We supply machine builders, and more of them want to sell a loading cell with an arm already in it. I'd like us to build a six-axis collaborative arm that comes with a 3D camera and a parallel gripper on its wrist. It should carry 12.5 kg at the tool face, tooling included, at 1300 mm reach. Plan on 4,000 a year. Two people have to lift it onto a machine, so keep it under 42 kg with camera and gripper. It should come back to a point within 0.1 mm. Base and shoulder need at least 100°/s and the other joints 160°/s. All joints need a full turn each way, except the elbow, where 150° each way will do.

It bolts to the customer's machine with four M8 on a 170 mm circle and two 8 mm pins. The tool face is ISO 9409-1-50-4-M6. Our control box gives 48 V, 20 A at most and 615 W on average. Coolant mist and chips are normal, so IP54, and nobody wants cables hanging along the arm. People work beside it, so it has to pass ISO 10218-1 and feel contact at the tool up to 100 N and 10 N m. If the power fails at rest, the tool may sink 20 mm at full reach, no more. The camera is 222 x 158 x 76 mm and weighs 2 kg; the gripper is 75 mm across and opens 50 mm.

I'm aiming for a build cost of €7,000 without camera and gripper. We're a machining and assembly shop. Castings and mouldings come from outside, and I can pay for twenty casting and moulding tools in all.

The designer's answer:

## What the load asks of each joint

The worst case is the arm stretched level with 12.5 kg at the tool face.

- **Shoulder:** with the wrist turned so that the tool face lies furthest out, at 612.7 + 571.55 + 167 mm, the payload alone gives 12.5 × 9.81 × 1.351 = 166 N m. With the arm's own weight I estimate 280 N m.
- **Elbow:** 12.5 × 9.81 × 0.739 = 91 N m from the payload, about 136 N m in all.
- **First wrist:** the longest lever is √(119.85² + 116.55²) = 167 mm, so 20.5 N m from the payload and about 26 N m in all.

The axes lie 612.7, 571.55 and 119.85 mm apart, which adds up to 1304 mm. The forearm runs beside the upper arm, not in its plane, so the elbow folds 168° before the wrist housing meets the upper arm.

## Choices that shape the arm

| Question | Chosen | Rejected, and why |
|---|---|---|
| Joint sizes | Three: large (base, shoulder), medium (elbow), small (wrists) | One size: gear and motor weigh 4.0 kg large, 0.9 kg small. Three large wrists add 3 × 3.1 × 9.81 × 1.18 = 108 N m at the shoulder. Six sizes: 27 casting and moulding tools |
| Reducer | Strain wave, 101:1 | Planetary: one arc minute of backlash is 0.38 mm at 1300 mm |
| Wiring | Through hollow joints, twisting | Outside hose: ruled out. Slip rings: six more bought units for turns nobody asked for |
| Holding brake | Sprung pin in a star on the motor shaft | Friction brake: 2.8 N m needs about 2.8 / (2 × 0.3 × 0.022) = 210 N of spring, which a coil must hold off all day |
| Arm tubes | Extruded aluminium | Carbon: halving the tubes' 2.5 kg relieves the shoulder by only 6 N m. Mass has slack and cost doesn't |

## One joint, built three times over

From the output inward come flange, gear with its crossed roller bearing, motor, brake, two code rings and drive board. A steel tube pressed into the output flange carries the wires through the hollow shaft. It also brings the output angle up to the board, so both code rings are read from there without cables.

| Joint | Needed, N m | Rated / peak, N m | Speed, °/s |
|---|---|---|---|
| Base | mainly acceleration | 281 / 330 | 120 |
| Shoulder | 280 | 281 / 330 | 120 |
| Elbow | 136 | 140 / 150 | 180 |
| Wrists | 26 | 52 / 56 | 180 |

The large motor gives 0.235 N m/A × 15 A × 101 × 0.8 = 285 N m. At 120°/s it generates 0.235/3 × 211.5 × √6 = 41 V between leads, which leaves 7 V of the supply.

The wrists' gear has an outer ring of 84 mm, made to order, so that it fits a 90 mm housing.

The brake star sits between greased bronze washers under a disc spring. At a friction coefficient of 0.1, still to be measured, it slips at 6, 2.8 and 1.1 N m. A pin that drops into a moving joint then loads the gears with 606, 283 and 111 N m, under the 840, 370 and 190 N m or so that catalogues allow such gears for a moment.

## Seams that carry a dropped brake

At brake slip a large joint sees 6 × 101 = 606 N m. Three 3 mm dowels at 71 mm radius, each bearing on 3 mm of aluminium, would press it with 606 / 0.071 / 3 / 9 mm² = 316 MPa, too much for a casting. Large and medium seams therefore have sixteen face teeth, drawn together by two clamp halves with 30° faces. One tooth is wider and only clocks the seam. The other fifteen take about 680 N each.

In the wrists, 111 N m gives about 100 MPa on the same dowels. That is under the 165 MPa or so at which A356 yields in temper T6, so with the castings ordered in that temper, three dowels and eight radial M3 screws are enough there.

## Tubes and castings

The upper tube is Ø110 x 5 and the forearm Ø85 x 2.5, each bored 0.5 mm deeper at the ends for an even glue line. At the thinned ends, bending gives about 7 and 13 MPa, and a slipping brake about 16 and 27, against the 240 MPa or so at which 6061-T6 yields. Stiffness sets the size, not strength. The tubes are bonded, because welding would soften 6061-T6 and pull it out of line.

Milling 24,000 housings a year from solid would sink the cost aim, so they are cast, and only their seats, seams and threads are machined. A web fills the space under a side port wherever the core's sand would be thinner than 5 mm.

| Pieces | Material | Process |
|---|---|---|
| Housings, elbow bend, foot | A356 | cast with cores, machined, painted |
| Rear plates, camera bracket | A380 | die cast, machined |
| Arm tubes | 6061-T6 | extruded, sawn, bored |
| Tube ends, tool housing, tool plate | 6061-T6 | turned, milled |
| Clamp halves | 6061-T6 | bent, turned, drilled |
| Output flanges | C45; 7075-T6 in the wrists | turned, milled |
| Rotor shafts | 42CrMo4 | turned, ground |
| Cable tubes; backing rings | S235; 11SMnPb30 | turned |
| Encoder hubs; ring nuts | 6061-T6; 7075-T6 | turned |
| Brake stars; washers | spring steel; phosphor bronze | blanked |
| Caps; seam bands | PP; NBR | moulded |
| Gaskets; slide rings | foam; acetal | cut from sheet |
| Force sensor | 7075-T6 | turned, milled |
| Fingers | 6061-T6 | extruded, sawn, milled |
| Sole cover; wire bridges | 5052-H32; brass C260 | cut from sheet; bent |
| Boards | FR4 | etched, reflowed |

That makes sixteen casting and moulding tools: four for each joint size, plus the long wrist housing, bend, foot and bracket.

Gears, motors, bearings, seals, springs, solenoids, code rings, connectors, camera and gripper are bought.

## Twelve wires and a camera pair

Power, an RS-485 pair, a stop line and earth run from board to board. The camera's data pair runs from the foot to a plug in the tool flange. The wires lie loose across each joint and are tied on both sides of it. The shortest free length is 136 mm, so a full turn twists it by 360 / 0.136 = 2650°/m on average. That calls for thin-wall torsion wire.

For the safety standard, each drive board has a second controller that can cut the gate drivers' supply. The stop has two channels: one brakes the arm by its motors, the other opens the 48 V.

## Contact at the tool, and sealing

A ring with three gauged spokes sits inside the tool flange and measures force and torque. A pin that drops into a moving wrist can tilt it with up to 111 N m. The hardest-loaded spoke takes 111 / 1.5 = 74 N m of that, about a third of it, 24 N m, as bending at the hub. On spokes of 16 x 5 mm this makes 24,000 / (16 × 5² / 6) = 360 MPa, under the 500 MPa or so at which 7075-T6 yields. Spokes 10 mm wide would see 576 MPa and stay bent. A rubber band with a bead on each edge covers every seam from the foot to the tool flange. At turning seams it presses an acetal slide ring. Foam gaskets close the caps and the sole.

## Assembly and service

1. Build six joints on the bench: stator, bearings, rotor, gear, output, brake, code rings, board.
2. Bond the tubes to their ends in a jig.
3. Join the arm from the foot outward, threading and tying the wires at each seam.
4. Fit tool flange, sole cover and caps, then the bracket with its camera, the gripper and the fingers.

With a cap off, the board can be unscrewed and lifted aside to reach the brake. To change it, the wires that pass through it must be drawn first. With the ring nut off and the seam open, the output flange can be unscrewed and drawn.

## Check against the brief

- **Payload 12.5 kg:** to be tested. The shoulder has 281 N m for an estimated 280, the elbow 140 for 136. Both moments must be summed from the links' real weights before release; if they come out higher, the wrists must get lighter or the gears and motors larger. Bracket, camera and gripper take 3.3 kg, which leaves 9.2 kg for the workpiece, less if its centre lies further out. By friction alone, at a coefficient of 0.1 for metal wet with coolant, the gripper's 130 N holds only 2 × 0.1 × 130 / 9.81 = 2.7 kg. Above half of that, which keeps a factor of two for jolts, the fingers must be shaped to hold the workpiece without relying on friction.
- **Reach 1300 mm:** met, 1304 mm.
- **Mass under 42 kg:** met, 36.6 kg with tooling.
- **Return within 0.1 mm:** to be tested.
- **Speed:** designed for 120 and 180°/s; to be tested under load.
- **Turns:** met by each joint on its own, 360° each way, elbow 168°. The shoulder's full turn swings the arm below the mounting face, so it needs free space beside the foot and, from about 0.37 m down, under it. With the wrist folded back along the forearm, the tool can meet the forearm, and with the tool pointing back past the first wrist, the camera can meet that wrist, so the controller must bar those poses.
- **Supply:** to be tested. The shoulder at rated torque and top speed takes 281 × 2.09 / 0.8 / 48 = 15 A before motor losses, so the controller must share the 20 A. Base and shoulder can't both work flat out. The shoulder alone then takes 281 × 2.09 / 0.8 = 734 W before motor losses, so the controller must also hold the mean under 615 W.
- **Mounting faces:** met. The foot has four 8.5 mm holes for M8 on 170 mm, and a hole and a slot for 8 mm pins; the tool face has four M6 on 50 mm, a 63 mm spigot, a 31.5 mm recess and a 6 mm pin.
- **No cables along the arm:** met. Only two short leads show, at the tool.
- **IP54 and ISO 10218-1:** to be tested. The joints have no torque sensors, so contact away from the tool must be read from motor current.
- **Contact to 100 N and 10 N m:** to be tested. Camera, bracket and gripper already weigh 32 N, and a full payload 123 N, so the sensor must read at least 123 + 100 = 223 N. A full load between the fingers puts about 19 N m on it, 100 N at the fingertips adds 18 N m, and with the 10 N m that makes 47 N m. Its converters are therefore set for 250 N and 50 N m, at which the hardest-loaded spoke sees 360 × 50 / 111 = 162 MPa from the moment. This costs resolution: 100 N along the tool's axis puts only 100 / 3 × 13.5 / 2 / 66.7 = 3.4 MPa on the spokes, a strain of 0.05 mm/m, which the gauges must tell from drift.
- **Sinking under 20 mm:** to be tested. Each star has sixteen arms, whose pitch lets its joint turn 22.5° / 101 = 0.22° before the pin holds. With the tool face furthest out, shoulder, elbow and first wrist together give 5.3 + 2.9 + 0.6 = 8.8 mm. The brakes then slip until the fall is spent, which without friction makes 5.3 × 606 / (606 − 280) + 2.9 × 283 / (283 − 136) + 0.6 × 111 / (111 − 26) = 16 mm. Six arms would make it 43 mm. The 4 mm left must cover the turn before the pins have dropped and the slip that it adds, so that turn may lower the tool by only about 4 × 8.8 / 16 = 2 mm. Slip and drop time have still to be measured. The narrower gaps have a price: at top speed a large joint's gap passes its pin in 0.9 ms, against 3.9 ms with six arms. If the supply fails in motion, a pin may skip over the arms and let the robot fall, so the pins' catch on a moving star must be tested before anyone works beside it. If one skips, the boards need a circuit, not in the model yet, that shorts the motor's windings when the supply fails and slows the joint until its pin holds.
- **Twenty tools:** met, sixteen.
- **€7,000:** not costed. Cast housings, three joint sizes and aluminium tubes serve it; the made-to-order wrist gear works against it. Quotes at 4,000 a year have to settle it.

Three more trade-offs: shut in its housing, a wrist's motor gives the rated 52 N m only for part of a cycle, about 31 N m for long by estimate; the wrists' harnesses are wearing parts, whose life under full turns must be tested before release; and the force sensor's spokes, strong enough for a pin that drops into a moving wrist, give it less to read. A bent sensor can miss a contact, so the controller must check its zero after every such drop.

The model that follows has plain fingers. Shaped ones depend on the workpiece, whose form and weight have yet to be asked for. Until such fingers are drawn, gripping more than 1.3 kg stays open.

design.py (build123d, millimetres) builds the pieces and their assembly, and ends with product, the parts list, where each made piece names the folder of its shop programs. Its other words: bodies: what moves as one, the first standing still; joins: how the copies of a body hold; joints: a tree, each at 0 in the pose drawn; couples: gears, screws, belts and cables; order: each copy with the way it comes from, and how far; show: about six seconds of the product at work; stands: false if it is held, hung or bolted down; mounted: what a wall, door or bench holds; beside: lies by the product; yearly: how many are made in a year; spec: the ratings, loads, sizes and flows of such a product; drives: what moves each axis; tools: tool points with their payload; harnesses: wires and cables with their ends, holds and runs, cut to length. Part 1 of 4:

FILE: design.py
"""Six-axis collaborative robot arm, 1300 mm reach and 12.5 kg, with a 3D camera and a parallel gripper on its wrist."""
from functools import cache
from math import atan2, cos, degrees, hypot, radians, sin, sqrt, tan

from build123d import *


# ---------------------------------------------------------------- Axes
SHOULDER_HEIGHT, UPPER_ARM, FOREARM = 180.7, 612.7, 571.55
SHOULDER_OFFSET, ELBOW_OFFSET, WRIST_1_OFFSET, WRIST_2_OFFSET, TOOL_OFFSET = 176, 137, 135.15, 119.85, 116.55
POSE = {"base": -36, "shoulder": -45, "elbow": 82.5, "wrist 1": 162, "wrist 2": -131, "wrist 3": -57}

# ---------------------------------------------------------------- Sizes that all joint modules share
LEAD = 0.5  # lead-in chamfer of bores and spigots
TUBE_WALL, TUBE_STEP, TUBE_PRESS, LINER, LINER_PLAY = 2, 1, 0.015, 0.3, 0.2  # a cable tube, its shoulder and grip in the output flange, and its liner's wall and play
SLIP, SEAM_SLIP, PRESS, BOND = 0.03, 0.06, 0.02, 0.04  # on the radius: play of a pilot and of a coupling's spigot, grip of a ground press fit, glue line
CLOSE = 0.005  # on the radius: play of the H6/h6 seats that centre the gear's mesh and the output's code ring
BAND_THICK, BAND_GRIP, BAND_BEAD, SEAM_GAP, SLIDE_RING = 1.5, 0.9, 0.4, 0.2, 0.8
FLANK, TEETH, INDEX_WIDER, FACE_GAP, SPIGOT, TOOTH_SETBACK = 30, 16, 2.5, 0.25, 3, 1.8  # toothed couplings
INDEX_RELIEF = 0.25  # the wide tooth only clocks the seam: each of its flanks stands so far off its pocket
CLAMP_SPLIT, CLAMP_GAP = 1, 1.1
NECK_ROOT = 1  # radius in both corners of a casting's clamp groove
CORE_LEAST = 5  # the thinnest sand between a housing's barrel and the end wall of its port
SOCKET_R, SOCKET_LIP, SOCKET_FLOOR, SOCKET_SCREW_AT, SOCKET_SCREWS, COUNTERSINK, SPIGOT_WALL = 39.5, 4.9, 6.5, 0.8, 8, 6.8, 5  # screwed wrist seams
SEAM_PIN, SEAM_PIN_HOLE, SEAM_PIN_AT, SEAM_SLOT_END, SEAM_PIN_ANGLES = 3, 3.5, -2.6, -0.8, (0, 135, 225)  # dowels that carry a wrist seam's torque and clock it
CAP_WALL, CAP_TILT, CAP_BEAD, GASKET, GASKET_FREE = 2.2, 5, 3, 0.8, 1.2
PANEL_WIDTH, PANEL_HEIGHT, PANEL_PROUD = 26, 18, 0.6  # the raised panel over the bead, on the tall side of a wrist's cap
BEARING_WIDTH, TUBE_BEARING_WIDTH, JOURNAL_FIT, SEAL_WIDTH, NOSE_STEP = 7, 4, 0.007, 4, 0.5  # journals are m5, so the motor's bearings have C3 clearance
FRONT_SUNK, SEAL_LEDGE, LEDGE_STEP = 3, 2.5, 0.8  # the front bearing under the motor's deck, and the ledge between it and the seal
SNAP_THICK, SNAP_GROOVE, SNAP_PLAY, SNAP_LAND = 1.2, 1.3, 0.02, 1.2  # the snap rings that locate the front bearing
BORE_SNAP, SHAFT_SNAP = (2.3, 0.5), (1.75, 0.4)  # their width, and the depth of their groove
AIR_GAP, ROTOR_RIM, ROTOR_WEB, ROTOR_HUB, ROTOR_HUB_SHORT = 0.6, 5, 3, 2, 3  # a motor's rotor: magnets with their back iron, web, and the hub's wall and setback
PLATE_THICK, PLATE_PILOT, PAD_HEIGHT, POST_R = 4, 3.5, 1.5, 3.2  # rear plate
FENCE_THICK, FENCE_WIDTH, FENCE_OVER = 1.6, 22, 2  # the wall on it that keeps the bus off the brake star, and how far it rises over the star
BOARD_POST_ANGLES = (42, 160, 280)  # from the port; the first post earths the housing
SOLENOID_ANGLE, BRAKE_PLUG_ANGLE, LEADS_ANGLE, LEADS_WIDTH = 105, 138, 245, 14
SOLENOID_R, SOLENOID_HEIGHT, SOLENOID_FOOT, SOLENOID_HOLES, PIN_STROKE = 6.5, 18, 1.5, ((4.5, 12), (4.5, -12)), 3.5
BRAKE_AT, WASHER, STAR = 4.5, 1, 2  # the stack on the shaft, from the rear plate's seat
STAR_ARMS = 16  # their pitch sets how far a joint sinks before its pin holds
KEYWAY, HUB_PITCH, NUT_PITCH, SPANNER_HOLE, SPANNER_DEPTH = 3, 0.5, 0.5, 3, 5
HUB_SKIRT, HUB_RUNOUT, HUB_PILOT, HUB_THREAD, TUBE_BEARING_AT = 2, 3, 3.3, 7, 7.3  # these and the next from the encoder hub's face on the brake spring
RING_AT, HUB_TOP, RING_TOP, BOARD_AT = 8.8, 12.6, 14.8, 16.3
LOCK_AT, LOCK_ANGLE, LOCK_SCREW, KEY_SLOT = 5, 200, (3, 6), 1.5  # the hub's set screw, and the slots for the key that holds the shaft
RING_WEB, RING_DISC, RING_FLAT = 1.5, 1.6, 0.4  # the output's code ring: length of its bore, thickness, and the flat that clocks it
NUT_WALL, NUT_THICK, NUT_RELIEF, NUT_SLOT, TUBE_THREAD = 1.5, 3, 0.8, (1.5, 0.6), 2.6  # its nut, and the thread that ends above the ring's seat
BOARD_THICK, BRIDGE_WIRE, BRIDGE_HOLE, BRIDGE_SPAN, BRIDGE_BEND, BRIDGES = 1.6, 1.4, 1.5, 7, 2.2, {"Low": 12, "High": 22}  # wire bridges on the boards
PEG_HOLE, PEG_SPAN, PEG_AHEAD = 1.7, 12.5, 8.43  # the flat Nano-Fit socket's pegs, from the middle of its pins
PITCH = {3: 0.5, 4: 0.7, 5: 0.8, 6: 1}
CLEARANCE = {3: 3.4, 4: 4.5, 5: 5.5, 6: 6.6}
HEAD = {3: 5.5, 4: 7, 5: 8.5, 6: 10}


class Module:
    """One size of joint. Its z is the joint's axis, toward the cap; its x runs through the side port; both meet at the origin."""

    def __init__(self, name, **sizes):
        self.name = name
        vars(self).update(sizes)
        self.shoulder = self.band / 2 + SEAM_GAP  # from the middle of a seam to the faces beside its band
        self.mouth = -self.out + self.shoulder + SEAM_GAP
        self.slide_z, self.slide_r = -self.out + self.shoulder + SLIDE_RING, self.gear_r + 1  # the slide ring's rebate
        self.gear_z = -self.out + self.gear_back
        self.floor_z = self.gear_z - self.flange_thick
        self.hub_z = self.floor_z + 13  # top of the output flange's hub
        self.bulkhead_z = self.gear_z + self.gear_length
        self.deck_z = self.bulkhead_z + self.bulkhead
        self.front_bearing_z = self.deck_z - FRONT_SUNK - BEARING_WIDTH
        self.seal_z = self.front_bearing_z - SEAL_LEDGE - SEAL_WIDTH
        self.bore_groove_z = self.front_bearing_z + BEARING_WIDTH + SNAP_THICK + SNAP_PLAY - SNAP_GROOVE  # this and the next: the groove's wall toward the gear
        self.shaft_groove_z = self.front_bearing_z - SNAP_THICK - SNAP_PLAY
        self.stack_z = self.deck_z + 1 + self.winding
        self.plate_z = self.stack_z + self.stack + self.winding + 2.5
        self.rear_bearing_z = self.plate_z - 6
        self.star_at = BRAKE_AT + self.backing + WASHER  # this and the next three from the rear plate's seat
        self.hub_at = self.star_at + STAR + WASHER + self.disc_fitted
        self.solenoid_at = self.star_at + STAR + PIN_STROKE
        self.board_at = self.hub_at + BOARD_AT
        self.brake_r = self.journal_r - 0.1
        self.tube_bore_r = self.tube_r - TUBE_WALL
        self.plate_screw_r = self.stator_r + 5
        self.plate_flat_x, self.flat_x = self.stator_r + 3, self.post_r - 2  # rear plate and board end here, to let the bus pass
        self.lug_width, self.lug_depth = 2 * self.cap_screw + 3, 3.5 * self.cap_screw  # the lugs for the cap's screws


# Code rings: inner and outer radius of the magnet, pole pairs and pole width of the master track. Each is the size that its reader decodes
LARGE_KIT = dict(kit="Large", shaft_bore_r=9.5, nut_r=11, tube_r=9, tip_r=8.5, tube_bearing_r=11.5, motor_code=(20.5, 28, 64, 1.28), output_code=(10.1, 17, 32, 1.5))
SMALL_KIT = dict(kit="Small", shaft_bore_r=7.5, nut_r=9, tube_r=7, tip_r=6, tube_bearing_r=9, motor_code=(15, 22, 32, 2), output_code=(7.6, 14.5, 32, 1.28))
# The brakes' disc springs sit on the flat of their curves: 0.2 mm of wear costs 4 to 7 % of their force. Slip torques are for a friction of 0.1.
LARGE = Module(
    "Large", r=75.5, out=87, port=89, band=14, seam=58, slope=20, top=88, lean=(3, 6), round=(4, 11),
    cap_screw=4, cap_screw_r=65, cap_angles=(30, 90, 150, 210, 270, 330),
    ridge_r=62, neck_r=58.5, pilot_r=55, bore_r=52, crest=3.2, tooth=8, tooth_tip=1.6, clamp_screw=5, clamp_screw_x=68, clamp_seat=7,
    wall=4.5, port_wall=10, bulkhead=6, gear_back=14, flange_thick=5.5, gear_size=32, gear_r=71, gear_length=44, spline_r=55, spline_thick=14, mesh_r=41,
    bolt=5, bolts=12, case_bolt_r=66, case_bolt=40, flange_bolt_r=50, flange_bolt=16,
    stator_r=52, air_r=37, stack=28, winding=5, plate_angles=(20, 140, 220, 340), post_r=52, journal_r=15, bearing_r=21, seal_r=14, seal_seat_r=18.5, nose_r=13,
    backing=3, keyway_r=13, disc=(56, 30.5, 1.2), disc_free=2.9, disc_fitted=1.7,  # 1250 N: the brake slips at 6 N m
    pin_r=38, board_r=58, port_plug=(38, -45), tube_plug=(35, 45), motor_plug_r=36, sockets=("NF12", "NF12", "MR30"), phases="UVW", bridge="High", bus_amps=20, motor_amps=15, **LARGE_KIT)
MEDIUM = Module(
    "Medium", r=58, out=68, port=68, band=12, seam=47, slope=15, top=68, lean=(2.5, 5), round=(4, 9),
    cap_screw=4, cap_screw_r=48, cap_angles=(60, 180, 300),
    ridge_r=47.5, neck_r=45, pilot_r=42.5, bore_r=40, crest=2.8, tooth=6.4, tooth_tip=1.25, clamp_screw=4, clamp_screw_x=52, clamp_seat=6,
    wall=4, port_wall=7.5, bulkhead=5.5, gear_back=12.5, flange_thick=5, gear_size=25, gear_r=55, gear_length=37, spline_r=42.5, spline_thick=12, mesh_r=32,
    bolt=4, bolts=12, case_bolt_r=51, case_bolt=35, flange_bolt_r=38.5, flange_bolt=12,
    stator_r=41, air_r=30, stack=21, winding=3.5, plate_angles=(26, 144, 216, 334), post_r=43, journal_r=12.5, bearing_r=18.5, seal_r=12, seal_seat_r=16, nose_r=11,
    backing=2.5, keyway_r=11.1, disc=(50, 25.4, 1), disc_free=2.3, disc_fitted=1.3,  # 650 N: the brake slips at 2.8 N m
    pin_r=35, board_r=50, port_plug=(39, -41), tube_plug=(31, 55), motor_plug_r=31, sockets=("NF12R", "PHD12", "PT3"), phases="WVU", bridge="Low", bus_amps=10, motor_amps=11.2, **LARGE_KIT)
SMALL = Module(
    "Small", r=45, out=WRIST_2_OFFSET - 55, port=55, band=10, seam=31, slope=21, top=55, lean=(2, 4), round=(4, 8),
    cap_screw=3, cap_screw_r=36.5, cap_angles=(60, 180, 300), bore_r=36,
    wall=3.5, port_wall=4, bulkhead=5, gear_back=5.35, flange_thick=5, gear_size=20, gear_r=42, gear_length=33.5, spline_r=35, spline_thick=10.5, mesh_r=25.5,
    bolt=3, bolts=8, case_bolt_r=38.5, case_bolt=30, flange_bolt_r=31, flange_bolt=10,
    stator_r=30, air_r=18, stack=13, winding=4, plate_angles=(26, 144, 216, 334), post_r=35, journal_r=10, bearing_r=16, seal_r=9.5, seal_seat_r=13.5, nose_r=9,
    backing=2, keyway_r=8.3, disc=(40, 20.4, 0.7), disc_free=1.8, disc_fitted=1,  # 320 N: the brake slips at 1.1 N m
    pin_r=29, board_r=39.5, port_plug=(25, -45), tube_plug=(25, 30), motor_plug_r=27.5, sockets=("PHD12", "PHD12", "XH6"), phases="UUVVWW", bridge="Low", bus_amps=10, motor_amps=4.2, **SMALL_KIT)
LONG_PORT = WRIST_1_OFFSET - SMALL.out

# ---------------------------------------------------------------- Foot, tubes and bend
FOOT_R, FOOT_RIM, FOOT_WALL, FOOT_TURN = 95, 22, 6, 42
FOOT_SEAM = SHOULDER_HEIGHT - LARGE.out
FOOT_BOLT_R, FOOT_BOLT_HOLE, FOOT_PIN = 85, 8.5, 8  # four M8 on 170, a hole and a slot for 8 mm pins
FOOT_SOLE_R, FOOT_SOLE, COVER_R, COVER_AT, COVER_THICK, COVER_SCREW_R = 66, 14, 77, 6, 1.5, 71  # the sole and its cover
POCKET_FLOOR, POCKET_R, POCKET_OPENING = 20, 8, 45
INLET_Z, INLET_FACE, INLET_SEAT, INLET_THREAD, INLET_TIE = 40, 84, 30, 20, 33  # the arm cable's socket, on a spot face that is whole all round
INLET_FLANGE_R, INLET_SEAL, INLET_GROOVE = 13, (21, 1.5), (2, 1.15)  # its flange, the O-ring under it, and that ring's groove
INLET_FEED = 24  # the rib through which the sole feeds the socket's boss as the casting freezes
UPPER_TUBE_R, UPPER_TUBE_WALL, FORE_TUBE_R, FORE_TUBE_WALL = 55, 5, 42.5, 2.5
ROOT_FLARE, HEAD_FLARE, FORE_FLARE, WRIST_FLARE = 27, 18, 26, 14  # from the middle of a seam to its tube
TUBE_LAP, TUBE_BOND, TUBE_SEAT = 28, 0.15, 0.5  # length and thickness of the epoxy round a tube end, and what is bored off the tube's wall there
TIE_MOUNT, TIE_MOUNTS_AT = (13, 13, 4.2), (112, 482)  # in the forearm, from the elbow's axis
UPPER_TUBE = UPPER_ARM - LARGE.port - MEDIUM.port - ROOT_FLARE - HEAD_FLARE
BEND_LEG = ELBOW_OFFSET - MEDIUM.out
FORE_TUBE = FOREARM - BEND_LEG - SMALL.port - FORE_FLARE - WRIST_FLARE

# ---------------------------------------------------------------- Tool flange, measured from the middle of the last seam
TOOL_FACE = TOOL_OFFSET - SMALL.out
TOOL_BODY, TOOL_GAP, TOOL_SOCKET_AT, TOOL_FLAT, TOOL_FLAT_FROM = 40.5, 0.5, 17, 43.5, 9
TOOL_BORE_R, TOOL_WEB_R, TOOL_WEB, TOOL_LUG, TOOL_BOARD_R, TOOL_BOARD_HOLE_R = 29, 20.5, 25, 6, 28.5, 24
SENSOR_AT, SENSOR_R, SENSOR_RING_R, SENSOR_THICK, SENSOR_BOLT_R, SENSOR_BOLT_AT = 30.5, 41, 30, 6, 35, 11
SENSOR_HUB_R, HUB_BOLT_R, HUB_PILOT_R, SPOKE_WIDTH, SPOKE_THICK = 16, 10.5, 5, 16, 5  # the spokes bear a wrist's brake slip, 111 N m
HUB_PIN, HUB_PIN_R = 3, 12  # dowels that carry the tool's torque
TOOL_SEAL, GLAND_AT, GLAND_WIDTH, GLAND_DEPTH, GLAND_GAP = 1.5, 38.8, 2, 1.25, 0.25  # the O-ring that seals the sensor, and its groove
ISO_BOLT_R, ISO_RECESS_R, ISO_RECESS, ISO_SPIGOT_R, ISO_SPIGOT, ISO_PIN, ISO_SINK_R = 25, 15.75, 6.2, 31.5, 6.5, 6, 4  # ISO 9409-1-50-4-M6

# ---------------------------------------------------------------- Tooling, measured from the tool face; the camera is toward +y
BRACKET_THICK, BRACKET_ANGLE, BRACKET_REACH, BRACKET_DROP, BRACKET_R, BRACKET_TAPER = 5, 80, 127, 6.5, 50, 6
BRACKET_WALL, BRACKET_PAD, BRACKET_RIM, BRACKET_DEPTH, BRACKET_DRAFT, BRACKET_STOCK, BRACKET_PIN_HOLE = 3, 0.5, 4, 43, 2, 0.4, 6.1
BRACKET_RIB, BRACKET_RIB_DEPTH, BRACKET_CROSS, BRACKET_CROSS_AT = 3.2, 15, 30, 82  # two ribs: their section, their angle and where they cross
CAMERA_WIDTH, CAMERA_DEPTH, CAMERA_HEIGHT, CAMERA_AHEAD, CAMERA_ASIDE = 222, 158, 76, 38, -25  # it passes the wrist with 25 mm for a finger
CAMERA_SCREWS = ((-28, 18), (28, 18), (-14, 28), (14, 28))  # across the bracket's leg, and along it from the bend
GRIPPER_R, COUPLING, COUPLING_SINK, COUPLING_GLAND, GRIPPER_LENGTH, GRIPPER_BOLT_R, STROKE = 37.5, 14, 7, 5, 98, 31.5, 25
FINGER_LENGTH, FINGER_WIDTH, FINGER_PAD, FINGER_FOOT = 44, 24, 6, 7
SLEEVE_R, SLEEVE_LENGTH, SLEEVE_WALL = 28, 88, 1.5


# ---------------------------------------------------------------- Sketches and places
def polar(r, angle, *z):
    return (r * cos(radians(angle)), r * sin(radians(angle)), *z)


def circle_of(r, count, start=0):
    return [polar(r, start + k * 360 / count) for k in range(count)]


def outline(points, plane=Plane.XZ):
    """A closed sketch through (u, v) corners; a third number rounds that corner."""
    with BuildSketch(plane) as sketch:
        with BuildLine():
            Polyline([p[:2] for p in points], close=True)
        make_face()
        for p in points:
            if len(p) > 2:
                fillet(sketch.vertices().sort_by_distance((p[0], p[1], 0))[0], p[2])
    return sketch.sketch


def turned(points):
    """A body of revolution about z through (r, z) corners."""
    with BuildPart() as part:
        revolve(outline(points), Axis.Z)
    return part.part


def ring(inner, outer, height):
    return turned([(inner, 0), (outer, 0), (outer, height), (inner, height)])


def bores(places, d, depth, way=(0, 0, -1)):
    """The room of equal holes that start at the places given."""
    return [Solid.make_cylinder(d / 2, depth, Plane(tuple(p), z_dir=way)) for p in places]


def tap_depths(d, grip):
    """Depth of thread and of drill for a screw that enters by grip."""
    return grip + 2 * PITCH[d], grip + 4 * PITCH[d]


def tapped(places, d, grip, way=(0, 0, -1)):
    thread, drill = tap_depths(d, grip)
    return [a.fuse(b) for a, b in zip(bores(places, d, thread, way), bores(places, d - PITCH[d], drill, way))]


def reamed(places, d, depth, way=(0, 0, -1)):
    """Blind holes for dowels, drilled a millimetre deeper."""
    return [a.fuse(b) for a, b in zip(bores(places, d, depth, way), bores(places, d - 0.2, depth + 1, way))]


def at_height(points, z):
    return [(x, y, z) for x, y in points]


def socket_angles():
    return [(k + 0.5) * 360 / SOCKET_SCREWS for k in range(SOCKET_SCREWS)]


# ---------------------------------------------------------------- Seams. Each is drawn with z = 0 in the middle of its band, and the piece toward +z.
def ridge(m):
    """From the coupling's face over the 30 degree clamp ridge to its neck."""
    return [(m.ridge_r, m.crest), (m.neck_r, m.crest + (m.ridge_r - m.neck_r) * tan(radians(FLANK)))]


def pocket_end(m):
    """From the bore over spigot, ridge and rounded neck onto the shoulder."""
    r, (crest, root) = m.pilot_r - SEAM_SLIP, ridge(m)
    return [(m.bore_r, -SPIGOT), (r - LEAD, -SPIGOT), (r, -SPIGOT + LEAD), (r, FACE_GAP), (m.ridge_r, FACE_GAP), crest,
            (*root, NECK_ROOT), (m.neck_r, m.shoulder, NECK_ROOT), (m.ridge_r, m.shoulder)]


def tooth_end(m):
    """From the pilot bore over the face and ridge to the neck."""
    return [(m.pilot_r, FACE_GAP + LEAD), (m.pilot_r + LEAD, FACE_GAP), (m.ridge_r, FACE_GAP), *ridge(m)]


def socket_end():
    """A wrist seam's socket, from its floor over the lip to the shoulder."""
    lip = SMALL.r - BAND_THICK
    return [(SOCKET_R, SOCKET_FLOOR), (SOCKET_R, LEAD - SOCKET_LIP), (SOCKET_R + LEAD, -SOCKET_LIP), (lip, -SOCKET_LIP), (lip, SMALL.shoulder)]


def index_width(m, relief=0):
    return m.tooth + INDEX_WIDER + 2 * relief / sin(radians(FLANK))


def vees(m, start, tip, base, relief=0):
    """Sixteen prisms with 30 degree flanks that run outward from the radius start and point toward +z; the first is wider, and clocks the seam."""
    prisms = []
    for k in range(TEETH):
        half = lambda z: (m.tooth if k else index_width(m, relief)) / 2 - z / tan(radians(FLANK))
        section = outline([(-half(base), base), (half(base), base), (half(tip), tip), (-half(tip), tip)], Plane.YZ.offset(start))
        prisms.append(Solid.extrude(section.face(), (12, 0, 0)).rotate(Axis.Z, k * 360 / TEETH))
    return prisms


def pocket_depth(m):
    return m.tooth_tip + 0.4


def pockets(m):
    return vees(m, m.pilot_r + 0.1, pocket_depth(m), 0, INDEX_RELIEF)


@cache
def teeth(m):
    with BuildPart() as part:
        add(vees(m, m.pilot_r, m.tooth_tip, -FACE_GAP))
        revolve(outline([(m.pilot_r + TOOTH_SETBACK, -1), (m.ridge_r, -1), (m.ridge_r, 3), (m.pilot_r + TOOTH_SETBACK, 3)]), Axis.Z, mode=Mode.INTERSECT)
    return [tooth.rotate(Axis.X, 180) for tooth in part.solids()]


def socket_holes():
    """Eight countersinks for ISO 10642 M3, sunk just under the band."""
    lip = SMALL.r - BAND_THICK
    hole = turned([(0, 0), (COUNTERSINK / 2, 0), (1.7, 1.7 - COUNTERSINK / 2), (1.7, -5), (0, -5)])
    return [Plane(polar(lip, a, SOCKET_SCREW_AT), z_dir=polar(1, a, 0)) * hole for a in socket_angles()]


def socket_slots():
    return [Rot(0, 0, a) * Solid.make_box(8, SEAM_PIN + 0.02, 6, Plane((SOCKET_R - 1, -SEAM_PIN / 2 - 0.01, SEAM_SLOT_END - 6))) for a in SEAM_PIN_ANGLES]


def spigot_holes():
    """The threads that those screws go into, and the dowels' holes; here the socket lies toward -z."""
    return ([bores([polar(SOCKET_R, a, -SOCKET_SCREW_AT)], 3, 10, polar(-1, a, 0))[0] for a in socket_angles()]
            + [bores([polar(SOCKET_R, a, -SEAM_PIN_AT)], SEAM_PIN, SEAM_PIN_HOLE, polar(-1, a, 0))[0] for a in SEAM_PIN_ANGLES])


def clamp_section(m):
    lip, groove, side = m.neck_r + 0.6, m.ridge_r + 0.5, m.shoulder - CLAMP_GAP
    flank = lambda r: m.crest + (m.ridge_r - r) * tan(radians(FLANK))
    half = [(groove, flank(groove)), (lip, flank(lip)), (lip, side), (m.r - BAND_THICK, side)]
    return half + [(r, -z) for r, z in half[::-1]]


def clamp_grip(m):
    return 16 - m.clamp_seat - CLAMP_SPLIT / 2


def clamp_flat(m):
    """From a screw's axis to the flat that opens its counterbore outward."""
    return 0.35 * HEAD[m.clamp_screw]


def clamp_half(m, threaded):
    """Half of a V clamp, toward +y, with two tangential holes."""
    ends = [(side * m.clamp_screw_x, CLAMP_SPLIT / 2, 0) for side in (-1, 1)]
    with BuildPart() as part:
        revolve(outline(clamp_section(m)), Axis.Z, 180)
        split(bisect_by=Plane.ZX.offset(CLAMP_SPLIT / 2))
        if threaded:
            add(tapped(ends, m.clamp_screw, clamp_grip(m), (0, 1, 0)), mode=Mode.SUBTRACT)
        else:
            add(bores(ends, CLEARANCE[m.clamp_screw], m.clamp_seat, (0, 1, 0)), mode=Mode.SUBTRACT)
            add(bores([(x, m.clamp_seat, 0) for x, _, _ in ends], HEAD[m.clamp_screw] + 0.5, 40, (0, 1, 0)), mode=Mode.SUBTRACT)
            with Locations([(side * (m.clamp_screw_x + clamp_flat(m) + 5), m.clamp_seat + 20) for side in (-1, 1)]):
                Box(10, 40, m.band, mode=Mode.SUBTRACT)
    return part.part


def band(m):
    """A flat ring that is stretched over the seam. A bead on each edge seals on the shoulder, or presses the slide ring."""
    bore, half = m.r - BAND_THICK, m.band / 2
    edge = [(m.r, half, 0.5), (m.r - 0.55, half + BAND_BEAD), (bore + 0.55, half + BAND_BEAD), (bore - BAND_GRIP, half - 1.8)]
    return turned(edge + [(r, -z, *corner) for r, z, *corner in edge[::-1]])


def slide_ring(m):
    """The band carries it round, and presses it on the floor of the housing's rebate."""
    return ring(m.slide_r + 0.2, m.r, SLIDE_RING)


# ---------------------------------------------------------------- Housing
def seam_plane(m, lift=0):
    return Plane(Pos(0, 0, m.seam) * Rot(0, -m.slope, 0)).offset(lift)


def seam_z(m, x):
    return m.seam + x * tan(radians(m.slope))


def port_place(port):
    """The port's seam, with z into the housing."""
    return Pos(port, 0, 0) * Rot(0, -90, 0)


@cache
def housing_skin(m, port):
    """Barrel and side port, overlong at both ends of the barrel. Their blend is wide at the flanks and tight above and below."""
    end, waist = m.port - m.shoulder, m.r - 1

    def rail(t):
        points = []
        for k in range(48):
            c, s = polar(1, 7.5 * k - 90)
            width = 3.2 + 0.2 * m.r * c ** 4
            crease = Vector(sqrt(m.r ** 2 - (waist * c) ** 2), waist * c, waist * s)
            rim = Vector(end, m.r * c, m.r * s)
            on_port = crease + (rim - crease).normalized() * width
            away = crease + Vector(-c * c * crease.X / m.r, c * (crease.X / m.r) ** 2, s).normalized() * width
            sink = (m.r - 0.12) / hypot(away.X, away.Y)
            on_barrel = Vector(away.X * sink, away.Y * sink, away.Z)
            points.append(rim if t < 0 else Vector(-8, 0.8 * m.r * c, m.r * s) if t > 1 else on_port * (1 - t) ** 2 + crease * 2 * t * (1 - t) + on_barrel * t * t)
        return Wire([Edge.make_spline(points, periodic=True, parameters=list(range(49)))])

    sheets = [Shell.make_loft([rail(t) for t in run]) for run in ((-1, 0), (0, 0.25, 0.5, 0.75, 1), (1, 2))]
    branch = Solid(Shell([Face(rail(-1)), *(face for sheet in sheets for face in sheet.faces()), Face(rail(2))])).fix()
    with BuildPart() as part:
        Cylinder(m.r, 4 * m.r, rotation=(0, 0, 180))
        add(branch)
        if port > m.port:
            extrude(part.faces().sort_by(Axis.X)[-1], port - m.port)
    return part.part


def cap_screws(m):
    """x, y, height of the lug's seat, height of the head's seat and length of each cap screw."""
    rows = []
    for a in m.cap_angles:
        x, y = polar(m.cap_screw_r, a)
        lug, roof = round(seam_z(m, x) - 3), m.top + x * tan(radians(CAP_TILT))
        grip = 1.75 * m.cap_screw
        length = max(n for n in (10, 12, 16, 20, 25, 30, 35, 40, 45, 50) if lug + n - grip < roof - m.cap_screw - 1.5)
        rows.append((x, y, lug, lug + length - grip, length))
    return rows


def plate_screws(m, z):
    return [polar(m.plate_screw_r, a, z) for a in m.plate_angles]


def case_grip(m):
    return m.case_bolt - m.gear_length + m.spline_thick


def ledge_z(m):
    """Top of the ring that the gear's screws go into."""
    return m.bulkhead_z + tap_depths(m.bolt, case_grip(m))[1] + 3


def snap_groove(r, depth, z):
    return [(r, z), (r + depth, z), (r + depth, z + SNAP_GROOVE), (r, z + SNAP_GROOVE)]


@cache
def housing_room(m, port, stock=0):
    """All that is hollow in a housing. With stock, its seats are so much smaller, as cast."""
    inner, sleeve, nose = m.r - m.wall, m.stator_r + 3.5, m.bearing_r + 3.5
    ledge = ledge_z(m)
    seal_top, sleeve_top, lead = m.seal_z + SEAL_WIDTH - stock, m.plate_z - PAD_HEIGHT, LEAD
    gear, stator, bearing, seal = m.gear_r - stock, m.stator_r - stock, m.bearing_r + CLOSE - stock, m.seal_seat_r - stock
    trough = [(sleeve, m.deck_z, 2), (m.case_bolt_r - m.bolt, m.deck_z, 2), (m.case_bolt_r - m.bolt, ledge)] if m is LARGE else [(sleeve, ledge, 2)]
    groove = [] if stock else snap_groove(bearing, BORE_SNAP[1], m.bore_groove_z)
    section = [(0, m.mouth - 25), (gear + lead, m.mouth - 25), (gear + lead, m.mouth), (gear, m.mouth + lead), (gear, m.bulkhead_z - stock),
               (m.spline_r - 3, m.bulkhead_z - stock), (m.spline_r - 3, m.bulkhead_z + 1), (nose, m.bulkhead_z + 1, 2), (nose, m.seal_z - lead),
               (seal + lead, m.seal_z - lead), (seal, m.seal_z), (seal, seal_top), (seal - LEDGE_STEP, seal_top), (seal - LEDGE_STEP, m.front_bearing_z + stock),
               (bearing, m.front_bearing_z + stock), *groove, (bearing, m.deck_z - lead), (bearing + lead, m.deck_z), (m.stator_r - 2.5, m.deck_z),
               (m.stator_r - 2.5, m.stack_z + stock), (stator, m.stack_z + stock), (stator, sleeve_top - lead), (stator + lead, sleeve_top),
               (sleeve, sleeve_top), *trough, (inner, ledge, 2), (inner, m.top + 25), (0, m.top + 25)]
    back = m.shoulder + m.port_wall
    narrows = port - back - CORE_LEAST
    with BuildPart() as way:
        add(port_place(port) * turned([(0, back), (inner - 1, back, 2), (inner - 1, port - 4), (0, port - 4)]))
        if narrows < m.r:  # under the port's bore, a web joins the end wall to the barrel
            Box(port, 2 * sqrt(m.r ** 2 - narrows ** 2), m.r, align=(Align.MIN, Align.CENTER, Align.MAX), mode=Mode.SUBTRACT)
        add(port_place(port) * turned([(0, -25), (m.bore_r, -25), (m.bore_r, port - 4), (0, port - 4)]))
        add(turned([(0, -m.r), (m.r, -m.r), (m.r, ledge), (inner - 3, ledge), (inner - 3, m.r), (0, m.r)]), rotation=(0, 0, 180), mode=Mode.SUBTRACT)
    with BuildPart() as part:
        add(turned(section), rotation=(0, 0, 170))
        add(way.part)
        add(bores(plate_screws(m, m.plate_z + stock), 8, m.plate_z + stock - m.deck_z), mode=Mode.SUBTRACT)
        if m is LARGE:  # a rib across the trough ties each of these bosses to the ledge
            with Locations([Rot(0, 0, a) * Pos(m.plate_screw_r, 0, m.deck_z) for a in m.plate_angles]):
                Box(6, 6, ledge - m.deck_z, align=(Align.MIN, Align.CENTER, Align.MIN), mode=Mode.SUBTRACT)
        for a, (x, y, lug, _, _) in zip(m.cap_angles, cap_screws(m)):
            with BuildSketch(Plane.XY.offset(lug - m.lug_depth)):
                with Locations(polar(m.cap_screw_r + 6, a)):
                    SlotCenterToCenter(12, m.lug_width, rotation=a)
            extrude(amount=m.lug_depth + 10, mode=Mode.SUBTRACT)
        with Locations(Rot(0, 0, LEADS_ANGLE) * Pos(m.stator_r + 1.5, 0, sleeve_top)):
            Box(8, LEADS_WIDTH, 6)
    return part.part


def housing(m, port):
    collar = [(m.bore_r, SOCKET_FLOOR), *socket_end()] if m is SMALL else pocket_end(m)
    with BuildPart() as part:
        add(housing_skin(m, port))
        split(bisect_by=Plane.XY.offset(m.mouth))
        split(bisect_by=seam_plane(m), keep=Keep.BOTTOM)
        with Locations((0, 0, m.slide_z - SLIDE_RING)):
            add(ring(m.slide_r, m.r + 1, SLIDE_RING), mode=Mode.SUBTRACT)
        with Locations(port_place(port)):
            if m is SMALL:
                Cylinder(SOCKET_R, 2 * SOCKET_FLOOR, mode=Mode.SUBTRACT)
            add(turned([*collar, (collar[-1][0], m.shoulder + 2), (m.bore_r, m.shoulder + 2)]))
            add(socket_holes() + socket_slots() if m is SMALL else pockets(m), mode=Mode.SUBTRACT)
        add(housing_room(m, port), mode=Mode.SUBTRACT)
        add(tapped(at_height(circle_of(m.case_bolt_r, m.bolts, 180 / m.bolts), m.bulkhead_z), m.bolt, case_grip(m), (0, 0, 1)), mode=Mode.SUBTRACT)
        add(tapped(plate_screws(m, m.plate_z), 3, 6), mode=Mode.SUBTRACT)
        seats = [row[:3] for row in cap_screws(m)]
        add(bores(seats, 2 * m.cap_screw, 8, (0, 0, 1)), mode=Mode.SUBTRACT)
        add(tapped(seats, m.cap_screw, 1.75 * m.cap_screw), mode=Mode.SUBTRACT)
    return part.part


# ---------------------------------------------------------------- Cap and gasket
def hoop(front, back):
    """A slanted section that is round when seen along z, through the (x, z) points on the port's side and opposite."""
    (x1, z1), (x0, z0) = front, back
    plane = Plane(((x0 + x1) / 2, 0, (z0 + z1) / 2), x_dir=(x1 - x0, 0, z1 - z0), z_dir=(z0 - z1, 0, x1 - x0))
    return Wire([Edge.make_ellipse(hypot(x1 - x0, z1 - z0) / 2, (x1 - x0) / 2, plane)])


def rim_hoop(m, r, lift):
    z = lift + GASKET / cos(radians(m.slope))
    return hoop((r, seam_z(m, r) + z), (-r, seam_z(m, -r) + z))


@cache
def cap_dome(m, wall=0):
    """The cap without its bead; with a wall, the room under it."""
    def edge(turn):
        ends = []
        for side, lean, r in zip((1, -1), m.lean, m.round):
            x = side * (m.r - lean - r + (r - wall) * cos(radians(turn)))
            ends.append((x, m.top + x * tan(radians(CAP_TILT)) - r + (r - wall) * sin(radians(turn))))
        return hoop(*ends)

    base = rim_hoop(m, m.r - 0.3 - wall, -1 if wall else 0.5)
    sheets = [Shell.make_loft([base, edge(0)]), Shell.make_loft([edge(turn) for turn in range(0, 91, 15)])]
    return Solid(Shell([Face(base), *(face for sheet in sheets for face in sheet.faces()), Face(edge(90))])).fix()


def cap_recesses(m, wall=0):
    """The notches in the cap's edge for its screw heads; with a wall, the cups round them."""
    out = []
    for a, (x, y, _, seat, _) in zip(m.cap_angles, cap_screws(m)):
        with BuildPart() as notch:
            with BuildSketch(Plane.XY.offset(seat - wall)):
                with Locations(polar(m.cap_screw_r + 8, a)):
                    SlotCenterToCenter(16, HEAD[m.cap_screw] + 1.5 + 2 * wall, rotation=a)
            extrude(amount=20, taper=-2)
        out.append(notch.part)
    return out


def cap_panel(m):
    low, half = seam_z(m, -m.r), PANEL_WIDTH / 2
    top = low + GASKET + CAP_BEAD + PANEL_HEIGHT
    with BuildPart() as part:
        extrude(outline([(-half, low), (half, low), (half - 0.5, top, 1), (0.5 - half, top, 1)], Plane.YZ), m.r + 1, dir=(-1, 0, 0))
        add(cap_dome(m, -PANEL_PROUD), mode=Mode.INTERSECT)
        split(bisect_by=seam_plane(m, GASKET + 1))
    return part.part


@cache
def cap_outside(m):
    with BuildPart() as part:
        add(Solid.make_loft([rim_hoop(m, m.r + 0.8, 0), rim_hoop(m, m.r + 0.75, CAP_BEAD - 0.8), rim_hoop(m, m.r - 2.2, CAP_BEAD + 0.6)], ruled=True))
        add(cap_dome(m))
        if m is SMALL:
            add(cap_panel(m))
        add(cap_recesses(m), mode=Mode.SUBTRACT)
    return part.part


def cap_columns(m):
    r = m.cap_screw - 0.25
    return [Solid.make_cone(r, r + (seat - lug) / 60, seat - lug, Plane((x, y, lug))) for x, y, lug, seat, _ in cap_screws(m)]


@cache
def cap_inside(m):
    """The room under the cap, less the screw columns that reach down into the housing's lugs."""
    with BuildPart() as part:
        add(cap_dome(m, CAP_WALL))
        add(cap_recesses(m, 1.8), mode=Mode.SUBTRACT)
        add(cap_columns(m), mode=Mode.SUBTRACT)
    return part.part


def cap_holes(m):
    r = m.cap_screw / 2 + 0.15
    return [Solid.make_cone(r, r + (seat - lug) / 110, seat - lug, Plane((x, y, lug))) for x, y, lug, seat, _ in cap_screws(m)]


def cap(m):
    with BuildPart() as part:
        add(cap_outside(m))
        add(cap_inside(m), mode=Mode.SUBTRACT)
        add([column.split(seam_plane(m, GASKET + 1), Keep.BOTTOM) for column in cap_columns(m)])
        add(cap_holes(m), mode=Mode.SUBTRACT)
    return part.part


def gasket(m):
    """Closed-cell foam on the slanted rim; its eyes go round the cap's columns. These bottom on their lugs when it is squeezed by a third, with about 25 N a screw."""
    stretch = 1 / cos(radians(m.slope))
    eyes = [(x * stretch, y) for x, y, *_ in cap_screws(m)]
    with BuildPart() as part:
        with BuildSketch():
            Ellipse(m.r * stretch, m.r)
            Ellipse((m.r - m.wall) * stretch, m.r - m.wall, mode=Mode.SUBTRACT)
            with Locations(eyes):
                Circle(m.cap_screw + 4)
                Circle(m.cap_screw + 0.6, mode=Mode.SUBTRACT)
        extrude(amount=GASKET_FREE)
    return part.part


# ---------------------------------------------------------------- Foot, tubes and bend
def foot_pockets(wall=0):
    """The four scallops for the mounting bolts, seen from above."""
    tip = FOOT_BOLT_R - (POCKET_R + wall) / sin(radians(POCKET_OPENING))
    wide = 45 * tan(radians(POCKET_OPENING))
    one = outline([(tip, 0, POCKET_R + wall), (tip + 45, -wide), (tip + 45, wide)], Plane.XY.offset(POCKET_FLOOR - wall))
    return [one.face().rotate(Axis.Z, 90 * k) for k in range(4)]


def foot_scallops():
    return [Solid.extrude_taper(face if face.normal_at().Z > 0 else -face, (0, 0, 70), -1.2) for face in foot_pockets()]


def foot_outside():
    top = FOOT_SEAM - LARGE.shoulder
    return [(LARGE.r, top), (LARGE.r + 0.1, top - 4, 15), (FOOT_R - 0.6, FOOT_RIM + 4, 30), (FOOT_R, 1), (FOOT_R - 1, 0)]


@cache
def foot_room():
    """Open at the sole, where a cover closes it."""
    top, m = FOOT_SEAM - LARGE.shoulder - FOOT_WALL - 1, LARGE
    with BuildPart() as part:
        revolve(outline([(0, -25), (FOOT_SOLE_R, -25), (FOOT_SOLE_R, FOOT_SOLE), (FOOT_R - FOOT_WALL, FOOT_SOLE, 4), (FOOT_R - FOOT_WALL, FOOT_RIM + 3),
                         (m.r - FOOT_WALL + 0.5, top, 4), (m.bore_r, top, 8), (m.bore_r, FOOT_SEAM + 25), (0, FOOT_SEAM + 25)]), Axis.Z)
        extrude(foot_pockets(FOOT_WALL + 1), 75, dir=(0, 0, 1), mode=Mode.SUBTRACT)
        add(bores([polar(INLET_FACE - 9, 45, INLET_Z)], INLET_SEAT + 8, 20, polar(1, 45, 0)), mode=Mode.SUBTRACT)
        with Locations(Rot(0, 0, 45) * Pos(INLET_FACE - 9, 0, FOOT_SOLE)):
            Box(20, INLET_FEED, INLET_Z - FOOT_SOLE, align=(Align.MIN, Align.CENTER, Align.MIN), mode=Mode.SUBTRACT)
    return part.part


def cover_screws():
    return circle_of(COVER_SCREW_R, 6, 15)


def make_foot():
    with BuildPart() as part:
        revolve(outline([(0, FOOT_SEAM + SPIGOT), *((r, FOOT_SEAM - z, *corner) for r, z, *corner in pocket_end(LARGE)), *foot_outside(), (0, 0)]), Axis.Z)
        add(foot_room(), mode=Mode.SUBTRACT)
        add(foot_scallops(), mode=Mode.SUBTRACT)
        with Locations(Pos(0, 0, FOOT_SEAM) * Rot(180, 0, 0)):
            add(pockets(LARGE), mode=Mode.SUBTRACT)
        add(bores(at_height(circle_of(FOOT_BOLT_R, 4), POCKET_FLOOR), FOOT_BOLT_HOLE, POCKET_FLOOR), mode=Mode.SUBTRACT)
        with BuildSketch():
            with Locations(polar(FOOT_BOLT_R, 135)):
                Circle(FOOT_PIN / 2)
            with Locations(polar(FOOT_BOLT_R, -45)):
                SlotCenterToCenter(2, FOOT_PIN, rotation=-45)
        extrude(amount=8.5, mode=Mode.SUBTRACT)
        add(bores([polar(INLET_FACE, 45, INLET_Z)], INLET_SEAT, 12, polar(1, 45, 0)), mode=Mode.SUBTRACT)
        add(bores([polar(INLET_FACE, 45, INLET_Z)], INLET_THREAD, 12, polar(-1, 45, 0)), mode=Mode.SUBTRACT)
        Cylinder(COVER_R + 0.5, 2 * COVER_AT, mode=Mode.SUBTRACT)
        add(bores(at_height(cover_screws(), COVER_AT), 3, FOOT_SOLE - COVER_AT, (0, 0, 1)), mode=Mode.SUBTRACT)
    return part.part


def sole_disc(thick, opening=0):
    with BuildPart() as part:
        with BuildSketch():
            Circle(COVER_R)
            if opening:
                Circle(opening, mode=Mode.SUBTRACT)
            with Locations(cover_screws()):
                Circle(CLEARANCE[3] / 2, mode=Mode.SUBTRACT)
        extrude(amount=thick)
    return part.part


def make_sole_cover():
    return sole_disc(COVER_THICK)


def make_sole_gasket():
    return sole_disc(GASKET_FREE, FOOT_SOLE_R)


def arm_tube(r, wall, length):
    """Bored true at both ends, for an even glue line."""
    with BuildPart() as part:
        add(ring(r - wall, r, length))
        with Locations((0, 0, 0), (0, 0, length)):
            Cylinder(r - wall + TUBE_SEAT, 2 * (TUBE_LAP + 1), mode=Mode.SUBTRACT)
    return part.part


def flare_section(m, tube_r, wall, flare):
    """A tube end from its seam's shoulder, over the flare and the bonded spigot, into its bore."""
    lap, end, blend = tube_r - wall + TUBE_SEAT - TUBE_BOND, flare + TUBE_LAP, 4
    return [(m.r, m.shoulder), (m.r, m.shoulder + 2.5, blend), (tube_r, flare - 2.5, blend), (tube_r, flare), (lap, flare), (lap, end - 1), (lap - LEAD, end), (lap - 3, end)]


def tube_end_section(m, *tube):
    outside = flare_section(m, *tube)
    bore = outside[-1][0]
    if m is SMALL:
        return [(31, -SOCKET_FLOOR), (SOCKET_R - SLIP - LEAD, -SOCKET_FLOOR), (SOCKET_R - SLIP, LEAD - SOCKET_FLOOR), (SOCKET_R - SLIP, m.shoulder), *outside, (bore, 10), (31, 4)]
    throat = [(bore, m.shoulder + 11), (m.bore_r, m.shoulder + 3), (m.bore_r, SPIGOT + 0.5)] if bore > m.bore_r else [(bore, SPIGOT + 0.5)]
    return [(m.pilot_r, SPIGOT + 0.5), *tooth_end(m), (m.neck_r, m.shoulder), *outside, *throat]


def tube_end(m, *tube):
    with BuildPart() as part:
        revolve(outline(tube_end_section(m, *tube)), Axis.Z)
        if m is SMALL:
            add(spigot_holes(), mode=Mode.SUBTRACT)
        else:
            add(teeth(m))
    return part.part


TUBE_ENDS = {"upper_arm_root": (LARGE, UPPER_TUBE_R, UPPER_TUBE_WALL, ROOT_FLARE), "upper_arm_head": (MEDIUM, UPPER_TUBE_R, UPPER_TUBE_WALL, HEAD_FLARE),
             "forearm_root": (MEDIUM, FORE_TUBE_R, FORE_TUBE_WALL, FORE_FLARE), "forearm_head": (SMALL, FORE_TUBE_R, FORE_TUBE_WALL, WRIST_FLARE)}
FORE_BORE_R = flare_section(*TUBE_ENDS["forearm_root"])[-1][0]
BEND_SEAMS = (Pos(0, 0, BEND_LEG) * Rot(180, 0, 0), port_place(BEND_LEG))


def make_tie_mount():
    """Its back follows the bore of the forearm's ends."""
    length, width, height = TIE_MOUNT
    with BuildPart() as part:
        extrude(outline([(-length / 2, 0), (length / 2, 0), (length / 2, 1.8), (3, 1.8), (3, height), (-3, height), (-3, 1.8), (-length / 2, 1.8)]), width / 2, both=True)
        with Locations((0, 0, 2.5)):
            Box(3.2, width, 1.4, mode=Mode.SUBTRACT)
        add(bores([(-length, 0, FORE_BORE_R)], 2 * FORE_BORE_R, 2 * length, (1, 0, 0)), mode=Mode.INTERSECT)
    return part.part


def bend_sweep(r, short=0):
    """A quarter ring between the bend's two shoulders."""
    centre = BEND_LEG - MEDIUM.shoulder
    with BuildPart() as part:
        with BuildSketch(Plane.XY.offset(centre)):
            Circle(r)
        revolve(axis=Axis((centre, 0, centre), (0, -1, 0)), revolution_arc=90)
        if short:
            split(bisect_by=Plane.XY.offset(centre - short), keep=Keep.BOTTOM)
            split(bisect_by=Plane.YZ.offset(centre - short), keep=Keep.BOTTOM)
    return part.part


@cache
def bend_room():
    with BuildPart() as part:
        add(bend_sweep(MEDIUM.r - MEDIUM.wall, 5))
        with Locations(*BEND_SEAMS):
            add(turned([(0, -25), (MEDIUM.bore_r, -25), (MEDIUM.bore_r, MEDIUM.shoulder + 6), (0, MEDIUM.shoulder + 6)]))
    return part.part


def make_elbow_bend():
    m = MEDIUM
    with BuildPart() as part:
        add(bend_sweep(m.r))
        with Locations(*BEND_SEAMS):
            add(turned([*pocket_end(m), (m.ridge_r, m.shoulder + 2), (m.bore_r, m.shoulder + 2)]))
            add(pockets(m), mode=Mode.SUBTRACT)
        add(bend_room(), mode=Mode.SUBTRACT)
    return part.part

# ---------------------------------------------------------------- Made pieces inside a module. They share the module's origin, or stand on the rear plate's seat.
def flange_bolts(m):
    return circle_of(m.flange_bolt_r, m.bolts)


def case_bolts(m):
    return circle_of(m.case_bolt_r, m.bolts, 180 / m.bolts)


def flange_hub(m):
    """From the face that lies on the gear, over the pilot, to the top of the hub."""
    pilot, hub = m.mesh_r - CLOSE, m.nose_r + 6.5
    return [(pilot, m.gear_z), (pilot, m.gear_z + 1.5 - LEAD), (pilot - LEAD, m.gear_z + 1.5), (hub, m.gear_z + 1.5), (hub, m.hub_z)]


def flange_bore(m):
    """From the top of the hub down: seal seat, room for the shaft's nose, seat of the cable tube, and a flared mouth."""
    seal, seat, z = m.nose_r - NOSE_STEP + 4, m.tube_r - TUBE_STEP, m.hub_z - SEAL_WIDTH
    return [(seal + LEAD, m.hub_z), (seal, m.hub_z - LEAD), (seal, z), (seal - 2, z), (seal - 2, z - 1), (seat + 0.3, z - 1), (seat, z - 1.3),
            (seat, m.floor_z + 1.5), (m.tube_bore_r, m.floor_z + 1.5), (m.tube_bore_r, m.floor_z + 0.8), (m.tube_bore_r + 0.8, m.floor_z)]


def flange_rim(m):
    """From the floor of the recess, over the seam, to the gear."""
    if m is SMALL:
        r, end = SOCKET_R - SLIP, -m.out - SOCKET_FLOOR
        return [(SOCKET_R - SPIGOT_WALL, m.floor_z), (SOCKET_R - SPIGOT_WALL, end), (r - LEAD, end), (r, end + LEAD), (r, m.gear_z)]
    return [(m.pilot_r, m.floor_z), *((r, z - m.out) for r, z in tooth_end(m)), (m.neck_r, m.gear_z)]


def output_flange(m):
    with BuildPart() as part:
        revolve(outline(flange_rim(m) + flange_hub(m) + flange_bore(m)), Axis.Z)
        with Locations((0, 0, -m.out)):
            add(spigot_holes(), mode=Mode.SUBTRACT) if m is SMALL else add(teeth(m))
        add(bores(at_height(flange_bolts(m), m.gear_z), CLEARANCE[m.bolt], m.flange_thick), mode=Mode.SUBTRACT)
    return part.part


def cable_tube_side(m):
    """From below: the spigot that is pressed into the flange up to its shoulder, and the journal for bearing and code ring, with their nut's thread."""
    low, shoulder, seat = m.floor_z + 1.6 + LINER, m.hub_z - SEAL_WIDTH - 1, m.tube_r - TUBE_STEP + TUBE_PRESS
    bearing, journal = m.plate_z + m.hub_at + TUBE_BEARING_AT, m.tip_r - CLOSE
    top = bearing + TUBE_BEARING_WIDTH + RING_WEB + NUT_THICK
    return [(seat - 0.2, low), (seat, low + 0.5), (seat, shoulder), (m.tube_r, shoulder), (m.tube_r, bearing), (journal, bearing), (journal, top - 0.3), (journal - 0.3, top)]


def tube_flat_length():
    return NUT_THICK + RING_WEB + 0.2


def cable_tube(m):
    """A flat at its top end clocks the output's code ring."""
    side = cable_tube_side(m)
    with BuildPart() as part:
        revolve(outline([(m.tube_bore_r, side[0][1]), *side, (m.tube_bore_r, side[-1][1])]), Axis.Z)
        with Locations((0, m.tip_r, side[-1][1])):
            Box(2 * m.tip_r, 2 * RING_FLAT, 2 * tube_flat_length(), mode=Mode.SUBTRACT)
    return part.part


def liner(m):
    """Keeps the wires off the steel of the cable tube, and off the board's edge. Its flange is trapped under the tube's end."""
    low, top, r = m.floor_z + 1.5, m.plate_z + m.board_at + 2, m.tube_bore_r - LINER_PLAY
    return turned([(r - LINER, low), (r + 1.1, low), (r + 1.1, low + LINER), (r, low + LINER), (r, top), (r - LINER, top)])


def shaft_side(m, stock=0):
    """From the nose up: seal land, the wave generator's larger seat, seal land, bearing, collar, magnets, bearing, brake, and the hub's shoulder and thread. Stock lies on what is ground.
    The brake's land stands higher than the free disc spring, and centres it while the hub is run down."""
    low, step, cam, hub = m.hub_z - SEAL_WIDTH - 0.3, m.hub_z + 0.4, m.hub_z + 12, m.plate_z + m.hub_at + HUB_SKIRT
    tip, nose, land, journal = (r + stock for r in (m.nose_r - NOSE_STEP, m.nose_r, m.seal_r, m.journal_r + JOURNAL_FIT))
    front, back, body = m.shaft_groove_z - SNAP_LAND, m.front_bearing_z + BEARING_WIDTH, m.journal_r + 1.8 - BOND
    brake, top = m.rear_bearing_z + BEARING_WIDTH, m.plate_z + m.hub_at + HUB_THREAD
    return [(tip - 0.3, low), (tip, low + 0.8), (tip, step), (nose, step + 1), (nose, cam), (land - 0.2, cam), (land, cam + 0.6), (land, front - 1), (journal, front), (journal, back),
            (body, back), (body, m.stack_z - 2), (body + 1, m.stack_z - 2), (body + 1, m.stack_z), (body, m.stack_z), (body, m.rear_bearing_z), (journal, m.rear_bearing_z),
            (journal, brake - 0.5), (m.brake_r, brake), (m.brake_r, hub - 0.4), (m.brake_r - 0.2, hub), (m.nut_r, hub), (m.nut_r, top - 0.3), (m.nut_r - 0.3, top)]


def keyway_length(m):
    return m.hub_at + HUB_THREAD - BRAKE_AT - m.backing


def rotor_shaft(m):
    """Two keyways at its rear end drive the brake's washers. A tubular key holds it by two slots in that end while the hub is tightened."""
    side = shaft_side(m)
    with BuildPart() as part:
        revolve(outline([(m.shaft_bore_r, side[0][1]), *side, (m.shaft_bore_r, side[-1][1])]), Axis.Z)
        revolve(outline(snap_groove(m.journal_r - SHAFT_SNAP[1], 1, m.shaft_groove_z)), Axis.Z, mode=Mode.SUBTRACT)
        with Locations((0, 0, side[-1][1])):
            Box(4 * m.nut_r, KEYWAY, 2 * KEY_SLOT, mode=Mode.SUBTRACT)
        for way in (1, -1):
            with BuildSketch(Plane((way * m.keyway_r, 0, side[-1][1]), x_dir=(0, 0, 1), z_dir=(way, 0, 0))):
                SlotCenterToCenter(2 * keyway_length(m), KEYWAY)
            extrude(amount=4, mode=Mode.SUBTRACT)
    return part.part


def solenoid_place(m):
    return Rot(0, 0, SOLENOID_ANGLE) * Pos(m.pin_r, 0, m.solenoid_at)


def solenoid_posts(m):
    return [tuple((solenoid_place(m) * Pos(x, y)).position) for x, y in SOLENOID_HOLES]


def board_posts(m):
    return [polar(m.post_r, a, m.board_at) for a in BOARD_POST_ANGLES]


def deck_outline(m, r, flat_x, inset=0, ears=()):
    """A disc with a flat for the bus, and notches that pass the cap's lugs. Ears at the angles given keep metal round screws beside the flat."""
    with BuildSketch() as sketch:
        Circle(r - inset)
        split(bisect_by=Plane.YZ.offset(flat_x - inset), keep=Keep.BOTTOM)
        for x, y in (polar(m.plate_screw_r, a) for a in ears):
            with Locations((x, y)):
                Circle(4.2 - inset)
        if r > m.cap_screw_r - m.cap_screw - 2:
            with Locations([Rot(0, 0, a) * Pos(m.cap_screw_r + 5, 0) for a in m.cap_angles]):
                SlotCenterToCenter(10, 2 * (m.cap_screw + 2.2 + inset), mode=Mode.SUBTRACT)
    return sketch.sketch


def rear_plate_casting(m, stock=0):
    """Drafted both ways from its underside."""
    seat, pilot, lip = m.bearing_r + CLOSE - stock, m.stator_r - CLOSE + stock, PLATE_THICK - 1.5 - stock
    lean = 0.6 * stock
    with BuildPart() as part:
        loft([Pos(0, 0, z) * deck_outline(m, m.plate_screw_r + 4.5, m.plate_flat_x, inset, m.plate_angles[::3]) for z, inset in ((-stock, 0), (PLATE_THICK, 0.15))])
        revolve(outline([(0, 0), (0, -6), (m.bearing_r + 2.6, -6), (m.bearing_r + 3, -0.6, 0.8), (m.stator_r - 3, -0.6, 0.8), (m.stator_r - 2.7, -PLATE_PILOT),
                         (pilot - 0.4, -PLATE_PILOT), (pilot, 0.4 - PLATE_PILOT), (pilot + lean, 0)]), Axis.Z)
        revolve(outline([(0, -6), (seat + 0.4, -6), (seat, -5.6), (seat - lean, lip), (m.journal_r + 2.7, lip), (m.journal_r + 2.5, PLATE_THICK), (0, PLATE_THICK)]), Axis.Z, mode=Mode.SUBTRACT)
        for x, y, z in board_posts(m) + solenoid_posts(m):
            with Locations((x, y, PLATE_THICK)):
                Cone(POST_R + (z - PLATE_THICK) / 30, POST_R - stock / 30, z + stock - PLATE_THICK, align=(Align.CENTER, Align.CENTER, Align.MIN))
        with BuildSketch(Plane.XY.offset(PLATE_THICK)):
            with Locations((m.flat_x - 0.15 - FENCE_THICK / 2, 0)):
                SlotOverall(FENCE_WIDTH, FENCE_THICK, rotation=90)
        extrude(amount=m.star_at + STAR + FENCE_OVER - PLATE_THICK, taper=1)
        for rise in (PLATE_THICK + 1, -PLATE_THICK):
            with BuildSketch(Plane.XY.offset(-stock)):
                with Locations(Rot(0, 0, LEADS_ANGLE) * Pos(m.stator_r + 5, 0)):
                    RectangleRounded(22, LEADS_WIDTH, 2)
            extrude(amount=rise, taper=-2, mode=Mode.SUBTRACT)
    return part.part


def rear_plate(m):
    with BuildPart() as part:
        add(rear_plate_casting(m))
        add(bores(plate_screws(m, PLATE_THICK), CLEARANCE[3], PLATE_THICK), mode=Mode.SUBTRACT)
        add(tapped(board_posts(m) + solenoid_posts(m), 3, 6.5), mode=Mode.SUBTRACT)
    return part.part


def star_corners(m):
    """Sixteen arms; the pin drops between two of them."""
    root, tip = m.pin_r - 8, m.pin_r + 1.5
    arm = [(root, -2.5, 1.5), (tip, -1.5, 1), (tip, 1.5, 1), (root, 2.5, 1.5)]
    return [(x * c - y * s, x * s + y * c, r) for c, s in circle_of(1, STAR_ARMS) for x, y, r in arm]


def brake_star(m):
    with BuildPart() as part:
        extrude(outline(star_corners(m), Plane.XY), STAR)
        Hole(m.brake_r + 0.1)
    return part.part


def backing_side(m):
    neck, rim, under = m.journal_r + 1.8, m.disc[0] / 2 + 0.5, m.plate_z + BRAKE_AT - m.rear_bearing_z - BEARING_WIDTH
    return [(neck, 0), (neck, under), (rim, under), (rim, under + m.backing)]


def backing_ring(m):
    """Stands on the rear bearing's inner ring, and backs the brake's washers out to the disc spring's rim."""
    side, bore = backing_side(m), m.brake_r + SLIP
    return turned([(bore, 0.3), (bore + 0.3, 0), *side, (bore, side[-1][1])])
